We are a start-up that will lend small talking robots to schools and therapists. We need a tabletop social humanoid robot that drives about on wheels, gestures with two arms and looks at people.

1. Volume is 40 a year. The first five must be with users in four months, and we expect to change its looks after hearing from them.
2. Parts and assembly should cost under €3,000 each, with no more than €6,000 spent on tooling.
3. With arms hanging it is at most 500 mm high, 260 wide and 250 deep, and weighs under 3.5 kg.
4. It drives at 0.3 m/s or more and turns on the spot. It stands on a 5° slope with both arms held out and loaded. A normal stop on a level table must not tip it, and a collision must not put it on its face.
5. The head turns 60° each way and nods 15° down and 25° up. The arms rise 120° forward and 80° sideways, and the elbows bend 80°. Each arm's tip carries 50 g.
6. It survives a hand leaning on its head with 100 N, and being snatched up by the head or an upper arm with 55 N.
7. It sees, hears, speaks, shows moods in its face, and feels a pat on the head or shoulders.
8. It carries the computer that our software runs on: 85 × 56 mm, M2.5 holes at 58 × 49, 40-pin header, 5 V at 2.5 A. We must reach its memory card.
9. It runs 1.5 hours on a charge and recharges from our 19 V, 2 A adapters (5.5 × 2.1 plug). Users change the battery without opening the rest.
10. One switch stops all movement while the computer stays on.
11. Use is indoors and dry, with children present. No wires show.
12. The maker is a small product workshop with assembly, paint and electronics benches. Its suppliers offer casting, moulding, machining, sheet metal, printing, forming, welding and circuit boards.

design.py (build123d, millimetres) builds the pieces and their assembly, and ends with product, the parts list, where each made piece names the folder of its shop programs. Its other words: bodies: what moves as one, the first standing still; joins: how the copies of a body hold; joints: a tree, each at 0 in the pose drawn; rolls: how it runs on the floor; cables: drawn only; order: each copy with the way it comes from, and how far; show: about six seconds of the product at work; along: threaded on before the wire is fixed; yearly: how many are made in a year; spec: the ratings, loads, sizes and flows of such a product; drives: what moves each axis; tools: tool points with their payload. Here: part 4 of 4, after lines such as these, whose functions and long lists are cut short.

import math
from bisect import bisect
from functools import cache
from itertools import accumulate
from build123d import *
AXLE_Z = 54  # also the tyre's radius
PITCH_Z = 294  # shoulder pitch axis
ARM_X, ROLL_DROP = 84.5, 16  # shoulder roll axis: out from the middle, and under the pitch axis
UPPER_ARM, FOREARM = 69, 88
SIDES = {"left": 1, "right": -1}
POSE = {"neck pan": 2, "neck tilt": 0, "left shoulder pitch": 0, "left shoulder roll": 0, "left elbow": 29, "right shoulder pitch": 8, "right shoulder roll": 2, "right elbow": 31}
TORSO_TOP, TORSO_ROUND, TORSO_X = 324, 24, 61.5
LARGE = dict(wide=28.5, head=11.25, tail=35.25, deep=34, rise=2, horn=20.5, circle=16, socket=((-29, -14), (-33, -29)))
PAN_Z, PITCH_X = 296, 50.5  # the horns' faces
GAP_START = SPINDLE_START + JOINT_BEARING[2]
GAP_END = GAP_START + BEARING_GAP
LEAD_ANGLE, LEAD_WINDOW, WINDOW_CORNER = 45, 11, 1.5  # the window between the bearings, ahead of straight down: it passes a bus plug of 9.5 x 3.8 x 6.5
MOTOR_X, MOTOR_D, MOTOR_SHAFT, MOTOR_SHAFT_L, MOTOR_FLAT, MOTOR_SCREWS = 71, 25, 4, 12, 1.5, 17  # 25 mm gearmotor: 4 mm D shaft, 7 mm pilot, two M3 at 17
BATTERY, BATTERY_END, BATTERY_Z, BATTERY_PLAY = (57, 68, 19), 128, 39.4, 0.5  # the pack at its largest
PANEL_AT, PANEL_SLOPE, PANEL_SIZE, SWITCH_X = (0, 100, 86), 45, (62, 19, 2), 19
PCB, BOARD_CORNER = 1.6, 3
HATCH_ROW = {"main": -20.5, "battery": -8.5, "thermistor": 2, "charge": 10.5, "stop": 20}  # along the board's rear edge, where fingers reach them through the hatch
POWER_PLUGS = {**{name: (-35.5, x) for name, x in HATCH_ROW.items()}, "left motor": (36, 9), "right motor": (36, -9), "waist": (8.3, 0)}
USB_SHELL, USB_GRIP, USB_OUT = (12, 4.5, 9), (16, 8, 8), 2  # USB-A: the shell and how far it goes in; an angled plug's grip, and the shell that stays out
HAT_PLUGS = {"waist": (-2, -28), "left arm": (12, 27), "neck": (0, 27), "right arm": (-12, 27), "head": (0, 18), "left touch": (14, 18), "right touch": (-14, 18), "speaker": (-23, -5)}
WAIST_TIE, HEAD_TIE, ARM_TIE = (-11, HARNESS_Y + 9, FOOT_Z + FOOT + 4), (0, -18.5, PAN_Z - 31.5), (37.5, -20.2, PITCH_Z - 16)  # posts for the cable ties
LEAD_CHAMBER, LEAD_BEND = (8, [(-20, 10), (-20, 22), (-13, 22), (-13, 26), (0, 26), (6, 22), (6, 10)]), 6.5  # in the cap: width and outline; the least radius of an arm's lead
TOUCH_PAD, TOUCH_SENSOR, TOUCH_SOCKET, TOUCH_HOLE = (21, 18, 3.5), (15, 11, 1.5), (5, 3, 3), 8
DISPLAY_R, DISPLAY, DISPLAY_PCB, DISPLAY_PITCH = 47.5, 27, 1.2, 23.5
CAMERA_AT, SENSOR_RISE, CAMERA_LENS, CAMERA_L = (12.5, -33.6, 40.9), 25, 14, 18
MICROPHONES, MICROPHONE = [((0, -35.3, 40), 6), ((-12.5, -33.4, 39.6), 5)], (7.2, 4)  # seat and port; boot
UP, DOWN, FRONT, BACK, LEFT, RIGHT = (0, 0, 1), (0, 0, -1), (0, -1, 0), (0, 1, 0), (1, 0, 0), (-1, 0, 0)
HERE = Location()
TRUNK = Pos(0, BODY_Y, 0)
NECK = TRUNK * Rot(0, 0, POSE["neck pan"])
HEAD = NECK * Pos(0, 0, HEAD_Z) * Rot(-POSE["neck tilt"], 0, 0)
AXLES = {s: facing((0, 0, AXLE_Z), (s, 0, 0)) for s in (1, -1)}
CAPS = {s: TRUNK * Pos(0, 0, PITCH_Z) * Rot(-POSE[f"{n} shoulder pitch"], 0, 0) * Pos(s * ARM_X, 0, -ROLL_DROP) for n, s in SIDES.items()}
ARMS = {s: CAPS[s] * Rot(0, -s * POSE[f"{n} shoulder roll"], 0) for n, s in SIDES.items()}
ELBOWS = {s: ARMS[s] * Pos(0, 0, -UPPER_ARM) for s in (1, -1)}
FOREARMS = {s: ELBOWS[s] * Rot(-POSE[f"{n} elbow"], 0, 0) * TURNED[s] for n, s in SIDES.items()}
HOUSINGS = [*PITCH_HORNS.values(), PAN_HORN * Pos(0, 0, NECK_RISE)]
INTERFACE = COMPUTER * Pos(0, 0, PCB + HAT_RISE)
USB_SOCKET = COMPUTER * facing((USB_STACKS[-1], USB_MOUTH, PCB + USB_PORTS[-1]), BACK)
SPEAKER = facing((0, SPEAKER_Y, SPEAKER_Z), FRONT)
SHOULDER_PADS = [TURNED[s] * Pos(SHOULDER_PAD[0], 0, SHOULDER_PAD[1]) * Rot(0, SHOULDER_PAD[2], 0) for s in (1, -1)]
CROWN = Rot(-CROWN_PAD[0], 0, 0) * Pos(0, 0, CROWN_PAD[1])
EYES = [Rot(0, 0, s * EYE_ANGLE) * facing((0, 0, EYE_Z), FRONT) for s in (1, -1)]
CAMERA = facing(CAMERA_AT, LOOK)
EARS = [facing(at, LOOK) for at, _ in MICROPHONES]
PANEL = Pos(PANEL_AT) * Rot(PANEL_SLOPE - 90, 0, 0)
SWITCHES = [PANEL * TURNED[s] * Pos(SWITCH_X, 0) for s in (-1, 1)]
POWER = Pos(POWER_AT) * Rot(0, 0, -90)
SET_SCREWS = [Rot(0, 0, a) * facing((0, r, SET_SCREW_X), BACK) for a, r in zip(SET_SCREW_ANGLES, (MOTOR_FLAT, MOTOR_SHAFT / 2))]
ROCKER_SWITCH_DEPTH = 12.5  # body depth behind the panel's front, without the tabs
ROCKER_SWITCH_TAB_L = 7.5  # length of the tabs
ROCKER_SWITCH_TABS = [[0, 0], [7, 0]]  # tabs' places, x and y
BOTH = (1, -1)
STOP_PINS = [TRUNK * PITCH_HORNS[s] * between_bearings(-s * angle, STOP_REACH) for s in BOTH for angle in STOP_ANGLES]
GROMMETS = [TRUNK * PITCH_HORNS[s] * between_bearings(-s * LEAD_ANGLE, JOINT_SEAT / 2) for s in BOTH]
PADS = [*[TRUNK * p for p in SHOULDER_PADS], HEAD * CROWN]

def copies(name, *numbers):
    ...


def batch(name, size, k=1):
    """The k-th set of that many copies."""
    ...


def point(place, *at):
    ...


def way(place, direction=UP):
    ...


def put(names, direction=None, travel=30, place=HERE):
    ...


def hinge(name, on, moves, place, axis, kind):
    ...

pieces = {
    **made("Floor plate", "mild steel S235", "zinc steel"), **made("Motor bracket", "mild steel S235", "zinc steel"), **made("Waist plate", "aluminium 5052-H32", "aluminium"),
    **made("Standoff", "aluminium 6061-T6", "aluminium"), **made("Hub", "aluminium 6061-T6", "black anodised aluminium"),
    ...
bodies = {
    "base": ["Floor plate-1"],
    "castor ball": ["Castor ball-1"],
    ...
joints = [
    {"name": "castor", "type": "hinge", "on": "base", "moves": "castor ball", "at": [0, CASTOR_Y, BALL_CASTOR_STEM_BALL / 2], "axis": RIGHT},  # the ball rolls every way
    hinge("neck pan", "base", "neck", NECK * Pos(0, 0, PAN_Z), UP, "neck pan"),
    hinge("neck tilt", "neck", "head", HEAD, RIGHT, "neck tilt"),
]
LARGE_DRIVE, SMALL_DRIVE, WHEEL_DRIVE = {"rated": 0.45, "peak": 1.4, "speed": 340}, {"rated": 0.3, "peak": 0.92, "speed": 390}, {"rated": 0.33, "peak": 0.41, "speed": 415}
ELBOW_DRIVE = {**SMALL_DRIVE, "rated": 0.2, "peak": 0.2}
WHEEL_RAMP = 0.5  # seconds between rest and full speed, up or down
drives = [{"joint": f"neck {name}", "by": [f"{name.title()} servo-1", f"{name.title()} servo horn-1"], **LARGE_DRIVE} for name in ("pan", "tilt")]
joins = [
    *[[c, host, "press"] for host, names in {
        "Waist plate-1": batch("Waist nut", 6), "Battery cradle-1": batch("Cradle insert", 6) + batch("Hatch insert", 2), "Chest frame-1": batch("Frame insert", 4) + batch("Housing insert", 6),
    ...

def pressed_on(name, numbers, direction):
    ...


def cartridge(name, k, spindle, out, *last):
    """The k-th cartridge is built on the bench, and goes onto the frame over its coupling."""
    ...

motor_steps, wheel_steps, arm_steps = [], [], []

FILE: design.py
for k, (side, s) in enumerate(SIDES.items(), 1):
    out, inward, cap, one = (s, 0, 0), (-s, 0, 0), f"{side.title()} cap", lambda *names: [f"{name}-{k}" for name in names]
    roll_idler, elbow_idler = 1 + k, 3 + k
    bodies[f"{side} wheel"] = [*one("Wheel gearmotor shaft", "Hub", "Rim", "Tyre", "Spoke cover"), *batch("Hub set screw", 2, k), *batch("Wheel screw", 4, k),
        *batch("Wheel bearing inner", 2, k)]
    bodies[f"{side} shoulder"] = [*one("Shoulder connector", "Drive dog", "Drive disc", "Pitch servo horn", "Roll servo horn"), f"{cap} front-1", f"{cap} back-1", f"Idler bush-{roll_idler}",
        *batch("Dog screw", 2, k), *batch("Roll horn screw", 4, k), *batch("Cap insert", 2, k), *batch("Cap screw", 2, k), *batch("Joint bearing inner", 2, k)]
    bodies[f"{side} upper arm"] = [*one("Upper arm front", "Upper arm back", "Roll servo", "Elbow servo"), *copies("Idler pin", roll_idler, elbow_idler),
        *copies("Idler washer", roll_idler, elbow_idler), *copies("Idler screw", roll_idler, elbow_idler), *batch("Roll servo screw", 2, k), *batch("Upper arm screw", 2, k)]
    bodies[f"{side} forearm"] = [*one("Forearm inner", "Forearm outer", "Elbow servo horn"), f"Idler bush-{elbow_idler}", *batch("Elbow horn screw", 4, k),
        *batch("Forearm screw", 2, k)]
    joints += [
        {"name": f"{side} wheel", "type": "hinge", "on": "base", "moves": f"{side} wheel", "at": [s * MOTOR_X, 0, AXLE_Z], "axis": LEFT},
        hinge(f"{side} shoulder pitch", "base", f"{side} shoulder", CAPS[s] * Pos(s * (TORSO_X - ARM_X), 0, ROLL_DROP), RIGHT, "shoulder pitch"),
        hinge(f"{side} shoulder roll", f"{side} shoulder", f"{side} upper arm", CAPS[s], (0, -s, 0), "shoulder roll"),
        hinge(f"{side} elbow", f"{side} upper arm", f"{side} forearm", ELBOWS[s], RIGHT, "elbow"),
    ]
    drives += [
        {"joint": f"{side} wheel", "by": one("Wheel gearmotor", "Wheel gearmotor shaft"), **WHEEL_DRIVE, "ramp_seconds": WHEEL_RAMP},
        {"joint": f"{side} shoulder pitch", "by": one("Pitch servo", "Pitch servo horn"), **LARGE_DRIVE},
        {"joint": f"{side} shoulder roll", "by": one("Roll servo", "Roll servo horn"), **SMALL_DRIVE},
        {"joint": f"{side} elbow", "by": one("Elbow servo", "Elbow servo horn"), **ELBOW_DRIVE},
    ]
    joins += [
        *[[c, f"Motor bracket-{k}", "press"] for c in batch("Bracket nut", 2, k)], [f"Tyre-{k}", f"Rim-{k}", "glue"],
        *[[c, f"Hub-{k}", "press"] for c in batch("Wheel bearing inner", 2, k)], *[[c, f"Wheel carrier-{k}", "glue"] for c in batch("Wheel bearing outer", 2, k)],
        *[[c, f"Shoulder connector-{k}", "press"] for c in batch("Joint bearing inner", 2, k)], *[[c, f"Joint housing-{k}", "press"] for c in [*batch("Stop pin", 2, k), f"Lead grommet-{k}"]],
        *[[c, f"{cap} front-1", "press"] for c in [*batch("Cap insert", 2, k), f"Idler bush-{roll_idler}"]], [f"Idler bush-{elbow_idler}", f"Forearm outer-{k}", "press"],
    ]
    motor_steps += [
        {"group": f"{side} motor", "steps": [put(one("Motor bracket")), put(batch("Bracket nut", 2, k), UP, 5),
            put(one("Wheel gearmotor", "Wheel gearmotor shaft"), inward, 40), put(one("Wheel carrier"), out, 15), put(batch("Motor screw", 2, k), out, 35)]},
        put(f"@{side} motor", UP, 50), put(batch("Bracket screw", 2, k), DOWN, 10),
    ]
    wheel_steps += [
        put(f"{side.title()} skid-1", DOWN, 15), put(batch("Skid screw", 2, k), DOWN, 20),
        {"group": f"{side} hub", "steps": [put(one("Hub")), *pressed_on("Wheel", (2 * k, 2 * k - 1), inward)]},
        put(f"@{side} hub", out, 30), *[put(c, UP, 18, AXLES[s] * p) for c, p in zip(batch("Hub set screw", 2, k), SET_SCREWS)],
        {"group": f"{side} tyre and rim", "steps": [put(one("Rim")), put(one("Tyre"), out, 45)]},
        put(f"@{side} tyre and rim", out, 30), put(one("Spoke cover"), out, 30), put(batch("Wheel screw", 4, k), out, 20),
    ]
    arm_steps += [
        *cartridge(f"{side} shoulder", k, one("Shoulder connector"), out, *[put(f"Stop pin-{i}", UP, 8, STOP_PINS[i - 1]) for i in (2 * k - 1, 2 * k)]),
        {"group": f"{side} forearm outer", "steps": [put(one("Forearm outer")), put(f"Idler bush-{elbow_idler}", inward, 8, ARMS[s])]},
        {"group": f"{side} cap front", "steps": [put(f"{cap} front-1"), put([*batch("Cap insert", 2, k), f"Idler bush-{roll_idler}"], BACK, 20, CAPS[s])]},
        {"group": f"{side} arm", "steps": [
            put(one("Upper arm back")), put(one("Roll servo", "Roll servo horn"), FRONT, 35, ARMS[s]), put(batch("Roll servo screw", 2, k), BACK, 15, ARMS[s]),
            put(one("Elbow servo", "Elbow servo horn"), FRONT, 35, ARMS[s]), put(one("Upper arm front"), FRONT, 30, ARMS[s]), put(batch("Upper arm screw", 2, k), BACK, 30, ARMS[s]),
            put(f"Idler pin-{roll_idler}", FRONT, 12, ARMS[s]), put(copies("Idler screw", roll_idler), FRONT, 15, ARMS[s]), put(f"Idler washer-{roll_idler}", FRONT, 12, ARMS[s]),
            put(f"Idler pin-{elbow_idler}", out, 15, ARMS[s]), put(copies("Idler screw", elbow_idler), out, 18, ARMS[s]), put(f"Idler washer-{elbow_idler}", out, 15, ARMS[s]),
            put(one("Forearm inner"), inward, 30, ARMS[s]), put(batch("Elbow horn screw", 4, k), inward, 15, ARMS[s]),
            put(f"@{side} forearm outer", out, 30, ARMS[s]), put(batch("Forearm screw", 2, k), inward, 35, ARMS[s]),
            put(f"{cap} back-1", BACK, 30, CAPS[s]), put(batch("Roll horn screw", 4, k), BACK, 15, CAPS[s])]},
        put(f"@{side} arm", BACK, 40, CAPS[s]), put(f"@{side} cap front", FRONT, 30, CAPS[s]), put(batch("Cap screw", 2, k), BACK, 40, CAPS[s]),
        put(one("Lead grommet"), UP, 10, GROMMETS[k - 1]),
    ]

# The trunk stays open until arms and head are on. An arm is built with its lead hanging out of the cap; the plug goes flat through the connector's bore, out sideways
# between the bearings and on to the pitch servo. The head's leads go down the neck by their small plugs, the camera's comes up it. The back follows, and its speaker is
# plugged in from the front. Chest, rear head shell and hatch each have a loop of lead, and are plugged in while they are held 40 mm off. The drawer's leads are plugged in
# before it slides home, the pack's after it. The four ties are drawn tight last
order = [
    put("Floor plate-1"), *motor_steps,
    {"group": "castor", "steps": [put(["Ball castor-1", "Castor ball-1"]), put(copies("Castor nut", 1), UP, 20)]}, put("@castor", DOWN, 15), put(copies("Castor nut", 2), UP, 12),
    put(batch("Standoff", 4), UP, 60), put(batch("Standoff screw", 4), DOWN, 15),
    {"group": "waist", "steps": [put("Waist plate-1"), put(batch("Waist nut", 6), DOWN, 5)]}, put("@waist", UP, 15), put(batch("Standoff screw", 4, 2), UP, 15),
    put("Right skirt-1", RIGHT, 90), put("Left skirt-1", LEFT, 90), put(batch("Skirt screw", 2), DOWN, 18), put(batch("Skirt screw", 2, 2), UP, 40),
    *wheel_steps,
    {"group": "frame", "steps": [
        put("Chest frame-1"), put(batch("Frame insert", 4), FRONT, 8), *[put(batch("Housing insert", 2, k), UP, 8, p) for k, p in enumerate(HOUSINGS, 1)],
        put(["Pan servo-1", "Pan servo horn-1"], BACK, 60), put(batch("Pan servo screw", 4), DOWN, 10),
        put(["Pitch servo-1", "Pitch servo horn-1"], LEFT, 40), put(["Pitch servo-2", "Pitch servo horn-2"], RIGHT, 40), put(batch("Pitch servo screw", 8), BACK, 10),
        put("Computer-1", FRONT, 30), put(batch("Board spacer", 4), FRONT, 12), put("Interface board-1", FRONT, 15), put(batch("Interface board screw", 4), FRONT, 10),
        *[{**put(c), "in_place": "tied"} for c in batch("Cable tie", 4)]]},
    put("@frame", UP, 40), put(batch("Frame screw", 4), UP, 15),
    *arm_steps,
    *cartridge("neck", 3, "Neck spindle-1", UP, put("Neck-1", UP, 20), put("Neck pin-1", RIGHT, 15, NECK)),
    put(["Tilt servo-1", "Tilt servo horn-1"], FRONT, 35, NECK), put(batch("Tilt servo screw", 4), BACK, 10, NECK),
    {"group": "fork", "steps": [put("Head fork-1"), put("Idler bush-1", LEFT, 8, HEAD)]}, put("@fork", UP, 45, HEAD),
    put(batch("Tilt horn screw", 4), LEFT, 10, HEAD), put("Idler washer-1", FRONT, 25, HEAD), put("Idler pin-1", RIGHT, 12, HEAD), put(copies("Idler screw", 1), RIGHT, 12, HEAD),
    {"group": "eyes", "steps": [put("Eye mask-1"), *[put(f"Eye display-{k}", DOWN, 6, HEAD * eye) for k, eye in enumerate(EYES, 1)], put("Display clamp-1", BACK, 12, HEAD)]},
    {"group": "face", "steps": [
        put("Face shell-1"), put(batch("Face insert", 4), BACK, 12, HEAD), put(batch("Microphone", 2), DOWN, 12, HEAD * CAMERA),
        put("@eyes", BACK, 55, HEAD), put(batch("Mask screw", 2), BACK, 12, HEAD), put("Camera-1", DOWN, 25, HEAD * CAMERA), put(batch("Camera screw", 2), DOWN, 10, HEAD * CAMERA),
        *[put(f"Eye lens-{k}", UP, 8, HEAD * eye) for k, eye in enumerate(EYES, 1)], put("Visor-1", FRONT, 45, HEAD)]},
    put("@face", FRONT, 50, HEAD),
    {**put("USB plug-1"), "path": [(0, 0, -USB_SHELL[2] - 0.3), (0, -7, 0), (0, -9, 10), (0, 0, 40)]},
    *[{"group": f"touch pad {k}", "steps": [put(f"Touch pad-{k}"), put(f"Touch sensor-{k}", DOWN, 6, pad)]} for k, pad in enumerate(PADS, 1)],
    {"group": "rear head", "steps": [put("Rear head shell-1"), put("@touch pad 3", UP, 8, PADS[2])]},
    put("@rear head", BACK, 50, HEAD), put(batch("Head screw", 4), BACK, 50, HEAD),
    {"group": "back", "steps": [put("Back shell-1"), put("Speaker gasket-1", FRONT, 40), put("Speaker-1", FRONT, 40), put("Speaker clamp-1", FRONT, 40), put(batch("Speaker screw", 2), FRONT, 12)]},
    {"group": "chest", "steps": [put("Chest shell-1"), put(batch("Chest insert", 4), BACK, 10), *[put(f"@touch pad {k}", UP, 8, PADS[k - 1]) for k in (1, 2)]]},
    put("@back", BACK, 50), put("@chest", FRONT, 70), put(batch("Back screw", 4), BACK, 40),
    {"group": "drawer", "steps": [
        put("Battery cradle-1"), put(batch("Cradle insert", 4), UP, 8), put(copies("Cradle insert", 5, 6), DOWN, 8), put(batch("Hatch insert", 2), BACK, 10),
        put("Battery pad-1", BACK, 75), put("Power board-1", UP, 15), put(batch("Power board screw", 4), UP, 12)]},
    put("@drawer", BACK, 160), put(batch("Drawer screw", 2), DOWN, 22), put("Battery-1", BACK, 90),
    {"group": "hatch", "steps": [
        put("Battery hatch-1"), put("Charge socket-1", UP, 25, PANEL), put("Socket nut-1", DOWN, 12, PANEL),
        *[put([f"{name} switch-1", f"{name} switch rocker-1"], UP, 32, PANEL) for name in ("Main", "Stop")]]},
    put("@hatch", BACK, 70), put(batch("Hatch screw", 2), BACK, 25),
]

# Rails: the pack (11.1 V, 15 A protection) feeds the power board by 1.5 mm2 wires, an XT30 plug and a 15 A fuse. With all ten drives stalled it gives 11.4 A.
# VSYS, 1.7 A at most: through a 3 A fuse and the main switch. The stop switch passes VSYS on to the coil of a 16 A relay.
# VMOT, the only supply of all ten drives, 9.7 A at their stall: through that relay's contact, so that either switch cuts it. What the wheels generate when they are pushed
# goes back to the pack through a diode across the contact; with the pack out, a 13 V suppressor takes it.
# Charging: a 19 V, 2 A adapter feeds a fuse, a diode and an LT3652 on the power board: 1.5 A, 12.55 V, and only while the pack's thermistor reads 0 to 40 C.
# The interface board makes 5 V, 5 A for a load of 3.1 A (computer 2.5, camera 0.2, amplifier 0.3, and 0.1 at 3.3 V for eyes and touch pads); the power board 3.3 V,
# 0.1 A (its controller, wheel encoders).
# Wheel motors and encoders: a DRV8871 each, which limits a reversal, a stall or a short to 0.64 A, and the controller's inputs, by a six-core lead.
# The waist harness has ten cores of 3 A: four for the servos' 8.4 A behind a 10 A fuse, four for ground, one for VSYS and one for the bus.
# Servos: each has its driver and encoder inside, on one of three bus chains: left arm, right arm (pitch, roll, elbow; 2.9 A at stall) and neck (pan, tilt; 2.6 A).
# Each chain has a 3 A fuse on the interface board and thin-walled wire of 0.25 mm2; it goes into one socket of a servo and on from the other.
# A stalled elbow would pinch with 44 N in its crook; the torque limit set in its servo, 0.2 N m, leaves 9.5 N.
# Eyes (I2C) and crown pad: head lead, which forks to their sockets. Shoulder pads: a lead each. Camera, with both microphones: USB. Speaker: the amplifier on the interface board.
SHEATH, SINGLE, PAIR, BUS = ["black"], ["red"], ["red", "black"], ["red", "black", "yellow"]
POWER_TOP, HAT_TOP = POWER * Pos(0, 0, PCB), TRUNK * INTERFACE * Pos(0, 0, PCB)


def on(body, place, *points):
    """Stations of a cable on one body: x, y, z, and a direction where it is fixed."""
    return [(body, Vector(point(place, *p[:3])), Vector(way(place, p[3])) if len(p) > 3 else None) for p in points]


def plug(board, at, high, shift=0):
    """Out of a socket on a board, straight up to that height above it."""
    return on("base", board, (at[0], at[1] + shift, 0, UP), (at[0], at[1] + shift, high, UP))


def into(stations):
    return [(body, at, -direction) for body, at, direction in stations[::-1]]


def lead(d, colours, *runs):
    """A sheathed cable, or with several colours that many wires of diameter d, laid in a ring, each touching the next."""
    stations, wires, across = [station for run in runs for station in run], [[] for _ in colours], Vector(1, 0.1, 0.1)
    radius = d / 2 / math.sin(math.pi / len(colours)) if len(colours) > 1 else 0
    for k, (body, at, direction) in enumerate(stations):
        if direction is None:
            before, after = at - stations[k - 1][1], stations[k + 1][1] - at
            direction = before.normalized() * after.length + after.normalized() * before.length
        direction = direction.normalized()
        across = (across - (direction + last) * (across.dot(direction) / (1 + last.dot(direction))) if k else direction.cross(across)).normalized()
        last = direction
        for i, wire in enumerate(wires):
            off = across.rotate(Axis((0, 0, 0), direction), 360 * i / len(wires)) * radius
            wire.append([body, [round(v, 2) for v in at + off], [round(v, 3) for v in direction]])
    return [{"d": d, "finish": f"{colour} rubber", "through": wire} for colour, wire in zip(colours, wires)]


def neck_way(x):
    """In under the neck's cartridge and up its axis, where the pan only twists it, to the window under the head."""
    return [*on("base", TRUNK, (x, -22.5, PAN_Z - 1.5, UP), (x, -13.5, PAN_Z + 7.5, BACK), (x, -3.5, PAN_Z + 17.5, UP)),
        *on("neck", NECK, (x, -2.5, 342, (0, -0.1, 1)), (x, -13, 354.5, (0, -1, 0.3)))]


def display_socket(k, x):
    return on("head", HEAD * EYES[k], (x, -9, DISPLAY_R - DISPLAY_PCB - 3, DOWN))


def touch_socket(body, pad):
    return on(body, pad, (0, 0, 0.5 - TOUCH_SOCKET[2], DOWN), (0, 0, -TOUCH_SOCKET[2] - 2, DOWN))


def switch_leads(name, side):
    """From the two tabs of a switch to the two pins of its plug, in an arch that lets the hatch be laid aside."""
    tip, pair = -ROCKER_SWITCH_DEPTH - ROCKER_SWITCH_TAB_L, []
    for (x, _), pin in zip(ROCKER_SWITCH_TABS, (-side, side)):
        tab, lane = on("base", SWITCHES[side > 0], (x, 0, tip, DOWN)), side * (SWITCH_X + x)
        arch = on("base", HERE, (lane, 81, 69.8, FRONT), (lane, 74.5, 77, UP), (lane, 78, 108, UP), ((lane + HATCH_ROW[name] + pin) / 2, 71.7, 115, FRONT))
        pair.append(lead(1.4, SINGLE, tab, arch, into(plug(POWER_TOP, POWER_PLUGS[name], 31, pin))))
    return pair


def pack_lead(d, colours, name, x, pin=0):
    """From the pack's outer end, over the roof of its sleeve, to the rear edge of the power board."""
    y, top = BATTERY_END - 3.5, BATTERY_Z + BATTERY[2]
    return lead(d, colours, on("base", HERE, (x, y, top, UP), (x, y - 9, top + 9, FRONT), (x, 93.5, top + 7, FRONT), (x, 83.5, top + 17, UP), (x, 83.5, 98, UP),
        ((x + HATCH_ROW[name] + pin) / 2, 74.5, 107, FRONT)), into(plug(POWER_TOP, POWER_PLUGS[name], 21.4, pin)))


leads = [
    # pack and its thermistor to power board
    pack_lead(2.6, SHEATH, "battery", -11, -2.5), pack_lead(2.6, SINGLE, "battery", -6, 2.5), pack_lead(0.8, ["white", "white"], "thermistor", -3),
    # charge socket to power board
    lead(1.4, PAIR[::-1], on("base", PANEL, (0, 0, -13, DOWN)), on("base", HERE, (0.5, 85, 74.3, FRONT), (3, 77.5, 82, UP), (8, 79, 110, UP), (9, 72.2, 117, FRONT)),
        into(plug(POWER_TOP, POWER_PLUGS["charge"], 33))),
    *switch_leads("main", -1),
    *switch_leads("stop", 1),
    # waist harness, with a loop that lets the drawer out
    lead(5, SHEATH, plug(POWER_TOP, POWER_PLUGS["waist"], 9),
        on("base", HERE, (3, 21.7, 107.5, UP), (3.5, 3.7, 125.5, FRONT), (0, -14.3, 107.5, DOWN), (-5, 3.7, 89.5, BACK), (-9, 22, 107.5, UP)),
        on("base", TRUNK, (WAIST_TIE[0], -6.8, 130, UP), (WAIST_TIE[0], -6.5, 140.5, UP), (-6.5, -17.1, 155, (0.4, -1, 0.3)), (-2, -27.8, 169.5, UP)), into(plug(HAT_TOP, HAT_PLUGS["waist"], 7))),
    # wheel motors and encoders, long enough for the drawer
    *[lead(3, SHEATH, on("base", HERE, (s * 10.7, -6.5, 64, FRONT), (s * 14, -29, 82, UP), (s * 22, -27, 111, UP), (s * 16, -16.5, 123, (-0.5 * s, 1, 0))),
        into(plug(POWER_TOP, POWER_PLUGS[f"{side} motor"], 33))) for side, s in SIDES.items()],
    # interface board to pan servo
    lead(1.2, BUS, plug(HAT_TOP, HAT_PLUGS["neck"], 8),
        on("base", TRUNK, (6, -23, 237), (22, -27, 227), (36, -14, 224, BACK), (36, 14, 226), (36, 24, 244), (22, 24, 265, RIGHT), (12, 24, 265, RIGHT))),
    # pan servo, through the frame's slot and up the neck, to tilt servo
    lead(1.2, BUS, on("base", TRUNK, (-12, 24, 265, RIGHT), (-20, 24, 265, RIGHT), (-29, 25, 254, DOWN), (-35, 23, 234), (-36, 14, 226, FRONT), (-36, -14, 225, FRONT), (-25, -33, 236),
        (-9, -28, 266)), neck_way(-3.2),
        on("neck", NECK, (-7, -22, 358), (-11, -25, 367), (-12, -19, 372.5), (-12, -12, 373, BACK))),
    # head lead, to the left eye, with a bow for tilt
    lead(3, SHEATH, plug(HAT_TOP, HAT_PLUGS["head"], 8), on("base", TRUNK, (-1.6, -24, 241, UP), (-1.6, -22.5, 266, UP)), neck_way(0),
        on("head", HEAD, (-3, -25, -38), (-14, -32, -28, (-0.6, 0.1, 1)), (-14, -25, -15), (1, -22.5, -11, (1, -0.2, 0))), into(display_socket(0, -1.5))),
    # left eye to right eye
    lead(0.8, [*BUS, "blue"], display_socket(0, 2), on("head", HEAD, (0, -25, -8, RIGHT)), into(display_socket(1, -2))),
    # crown pad, with a loop for the rear shell, into the head lead at the left eye's plug
    lead(0.8, BUS, touch_socket("head", HEAD * CROWN), on("head", HEAD, (5, 18, 34), (6, 33, 21), (-4, 39, 15), (-13, 29, 25), (-14, 4, 33), (-9, -17, 20), (2, -24, 0)),
        into(display_socket(0, 0))),
    # USB, from its plug in the computer to the camera, with the same bow
    lead(3, SHEATH, on("base", TRUNK * USB_SOCKET, (0, USB_GRIP[1], -USB_OUT - USB_GRIP[2] / 2, BACK)),
        on("base", TRUNK, (20, -23, 162.5, UP), (22, -30, 196), (8, -30, 229), (1.6, -22.5, 254, UP), (1.6, -22.5, 266, UP)),
        neck_way(3.2), on("head", HEAD, (14, -26, -33), (31, -23, -11, UP), (26, -25, 3), (15, -25, 12)), on("head", HEAD * CAMERA, (0, -7, -CAMERA_L - 3.2, BACK))),
    # microphones to camera
    *[lead(0.6, PAIR, on("head", HEAD * ear, (0, 0, -MICROPHONE[1], DOWN), (0, 0, -MICROPHONE[1] - 2, DOWN)),
        on("head", HEAD * CAMERA, (-11, y, -CAMERA_L, (0.3 * k, 0, -1)))) for k, (ear, y) in enumerate(zip(EARS, (3, -2)))],
    # speaker
    lead(1, PAIR, on("base", TRUNK * SPEAKER, (-14, 0, 3, (-0.5, 0, 1))),
        on("base", TRUNK, (-24, 25, 221), (-36, 14, 215, FRONT), (-36, -10, 209, FRONT), (-29.5, -18, 207, LEFT)), into(plug(HAT_TOP, HAT_PLUGS["speaker"], 6))),
]
for k, (side, s) in enumerate(SIDES.items()):
    handed = lambda *points: [(s * p[0], *p[1:3], *[(s * d[0], *d[1:]) for d in p[3:]]) for p in points]
    socket_x, (_, tie_y, tie_z), gap_x = PITCH_X + sum(LARGE["socket"][1]) / 2, ARM_TIE, PITCH_X + (GAP_START + GAP_END) / 2
    window = [(gap_x, -r * math.sin(a), PITCH_Z - r * math.cos(a), (0, math.sin(a), math.cos(a))) for a in [math.radians(LEAD_ANGLE)] for r in (22, LEAD_BEND)]
    leads += [
        # interface board, through the frame's slot, to the pitch servo's rear socket
        lead(1.2, BUS, plug(HAT_TOP, HAT_PLUGS[f"{side} arm"], 8),
            on("base", TRUNK, *handed((24, -23, 239, LEFT), (36, -11, 238, BACK), (36, 17, 238, BACK), (32, 32, 254, UP), (23, 31, 271), (socket_x, 21, 274, FRONT), (socket_x, 12, 274, FRONT)))),
        # The pitch servo's front socket to the roll servo. It is tied to the frame, comes in between the bearings and runs out on the pitch axis, where it only twists;
        # in the cap it lies in a loop, of which the roll draws out 21 mm.
        lead(1, BUS, on("base", TRUNK, *handed((socket_x, -12, tie_z - 4.4, FRONT), (socket_x, tie_y + LEAD_BEND, tie_z - 4.4, FRONT), (socket_x + LEAD_BEND, tie_y, tie_z - 4.4, LEFT),
            (gap_x - LEAD_BEND, tie_y, tie_z - 4.4, LEFT), *window)),
            on(f"{side} shoulder", CAPS[s], *handed((gap_x + LEAD_BEND - ARM_X, 0, ROLL_DROP, LEFT), (-18, 0, ROLL_DROP, LEFT), (-11.9, 0, 20.2, (0.36, 0, 0.93)), (-5.8, 0, 24.4, LEFT),
                (0.7, 0, 17.9, DOWN), (-5.8, 0, 11.4, RIGHT))),
            on(f"{side} upper arm", ARMS[s], *handed((-13.7, 0, 4.4, DOWN), (-14.2, 0, -5.5, DOWN), (-7.7, 0, -12, LEFT)))),
        # roll servo to elbow servo
        lead(1, BUS, on(f"{side} upper arm", ARMS[s],
            *handed((9, 0, -11, (1, 0, -1.2)), (13.5, 0, -23, DOWN), (12.7, -3, -35), (3, -12, -43.2), (0, -13.5, -51), (0, -9, -59, (0, 1, -1))))),
        # shoulder pad, with a loop for the chest
        lead(0.8, BUS, touch_socket("base", TRUNK * SHOULDER_PADS[k])[:1],
            on("base", TRUNK, *handed((37, -3.5, 316, (0.3, -1, 0)), (40.7, -14, 312), (40, -28, 298), (44, -31, 262), (42, -27, 222), (30, -30, 212), (18, -24, 225))), into(plug(HAT_TOP, HAT_PLUGS[f"{side} touch"], 6))),
    ]
cables = [wire for wires in leads for wire in wires]

product = {
    "name": "Wheeled social humanoid robot",
    "yearly": 40,
    "pieces": pieces,
    "bodies": bodies,
    "joins": joins,
    "joints": joints,
    "drives": drives,
    # It stands a slope of 12 degrees on its wheels and castor, 10 with both arms held out ahead and 7 with the payload at both tips as well; beyond that its skids take it.
    "rolls": {"along": FRONT, "wheels": [["left wheel", "Tyre-1"], ["right wheel", "Tyre-2"], ["castor", "Castor ball-1"]]},
    # The tips grip nothing: a light thing hangs from the hole across a tip, or is held between the two.
    "tools": [{"on": f"Forearm outer-{k}", "at": point(FOREARMS[s], 1, 0, 1 - FOREARM), "payload_kg": 0.05} for k, s in enumerate(BOTH, 1)],
    "cables": cables,
    "order": order,
    "show": [
        {"move": {"roll": 120, "neck tilt": 15}, "seconds": 1.2},
        {"light": True, "seconds": 0.3},
        {"move": {"right shoulder pitch": 115, "right shoulder roll": 20, "right elbow": 25, "neck pan": -35}, "seconds": 1.2},
        {"move": {"right shoulder roll": 55, "right elbow": -20}, "seconds": 0.5},
        {"move": {"right shoulder roll": 15, "right elbow": 40}, "seconds": 0.5},
        {"move": {"right shoulder pitch": 30, "right shoulder roll": 45, "left shoulder pitch": 60, "left shoulder roll": 55, "left elbow": 45, "neck pan": 45,
            "neck tilt": -15}, "seconds": 1.3},
        {"move": {"roll": 0, **dict.fromkeys(POSE, 0)}, "seconds": 1.4},
    ],
    "spec": {
        "size": [235, None, 452], "grams": 2600, "volts": 11.1, "watts": 14, "run_hours": 1.5,
        "loads": [  # a hand leans on the head; the robot is snatched up by the head, or by an arm
            {"on": "Rear head shell-1", "newtons": 100, "way": DOWN, "at": point(HEAD * CROWN, 0, 0, 0)},
            {"on": "Rear head shell-1", "newtons": 55, "way": UP, "at": point(HEAD * CROWN, 0, 0, 0)},
            {"on": "Upper arm back-1", "newtons": 55, "way": UP, "at": point(ARMS[1], 0, 0, -UPPER_ARM / 2)},
        ],
    },
}
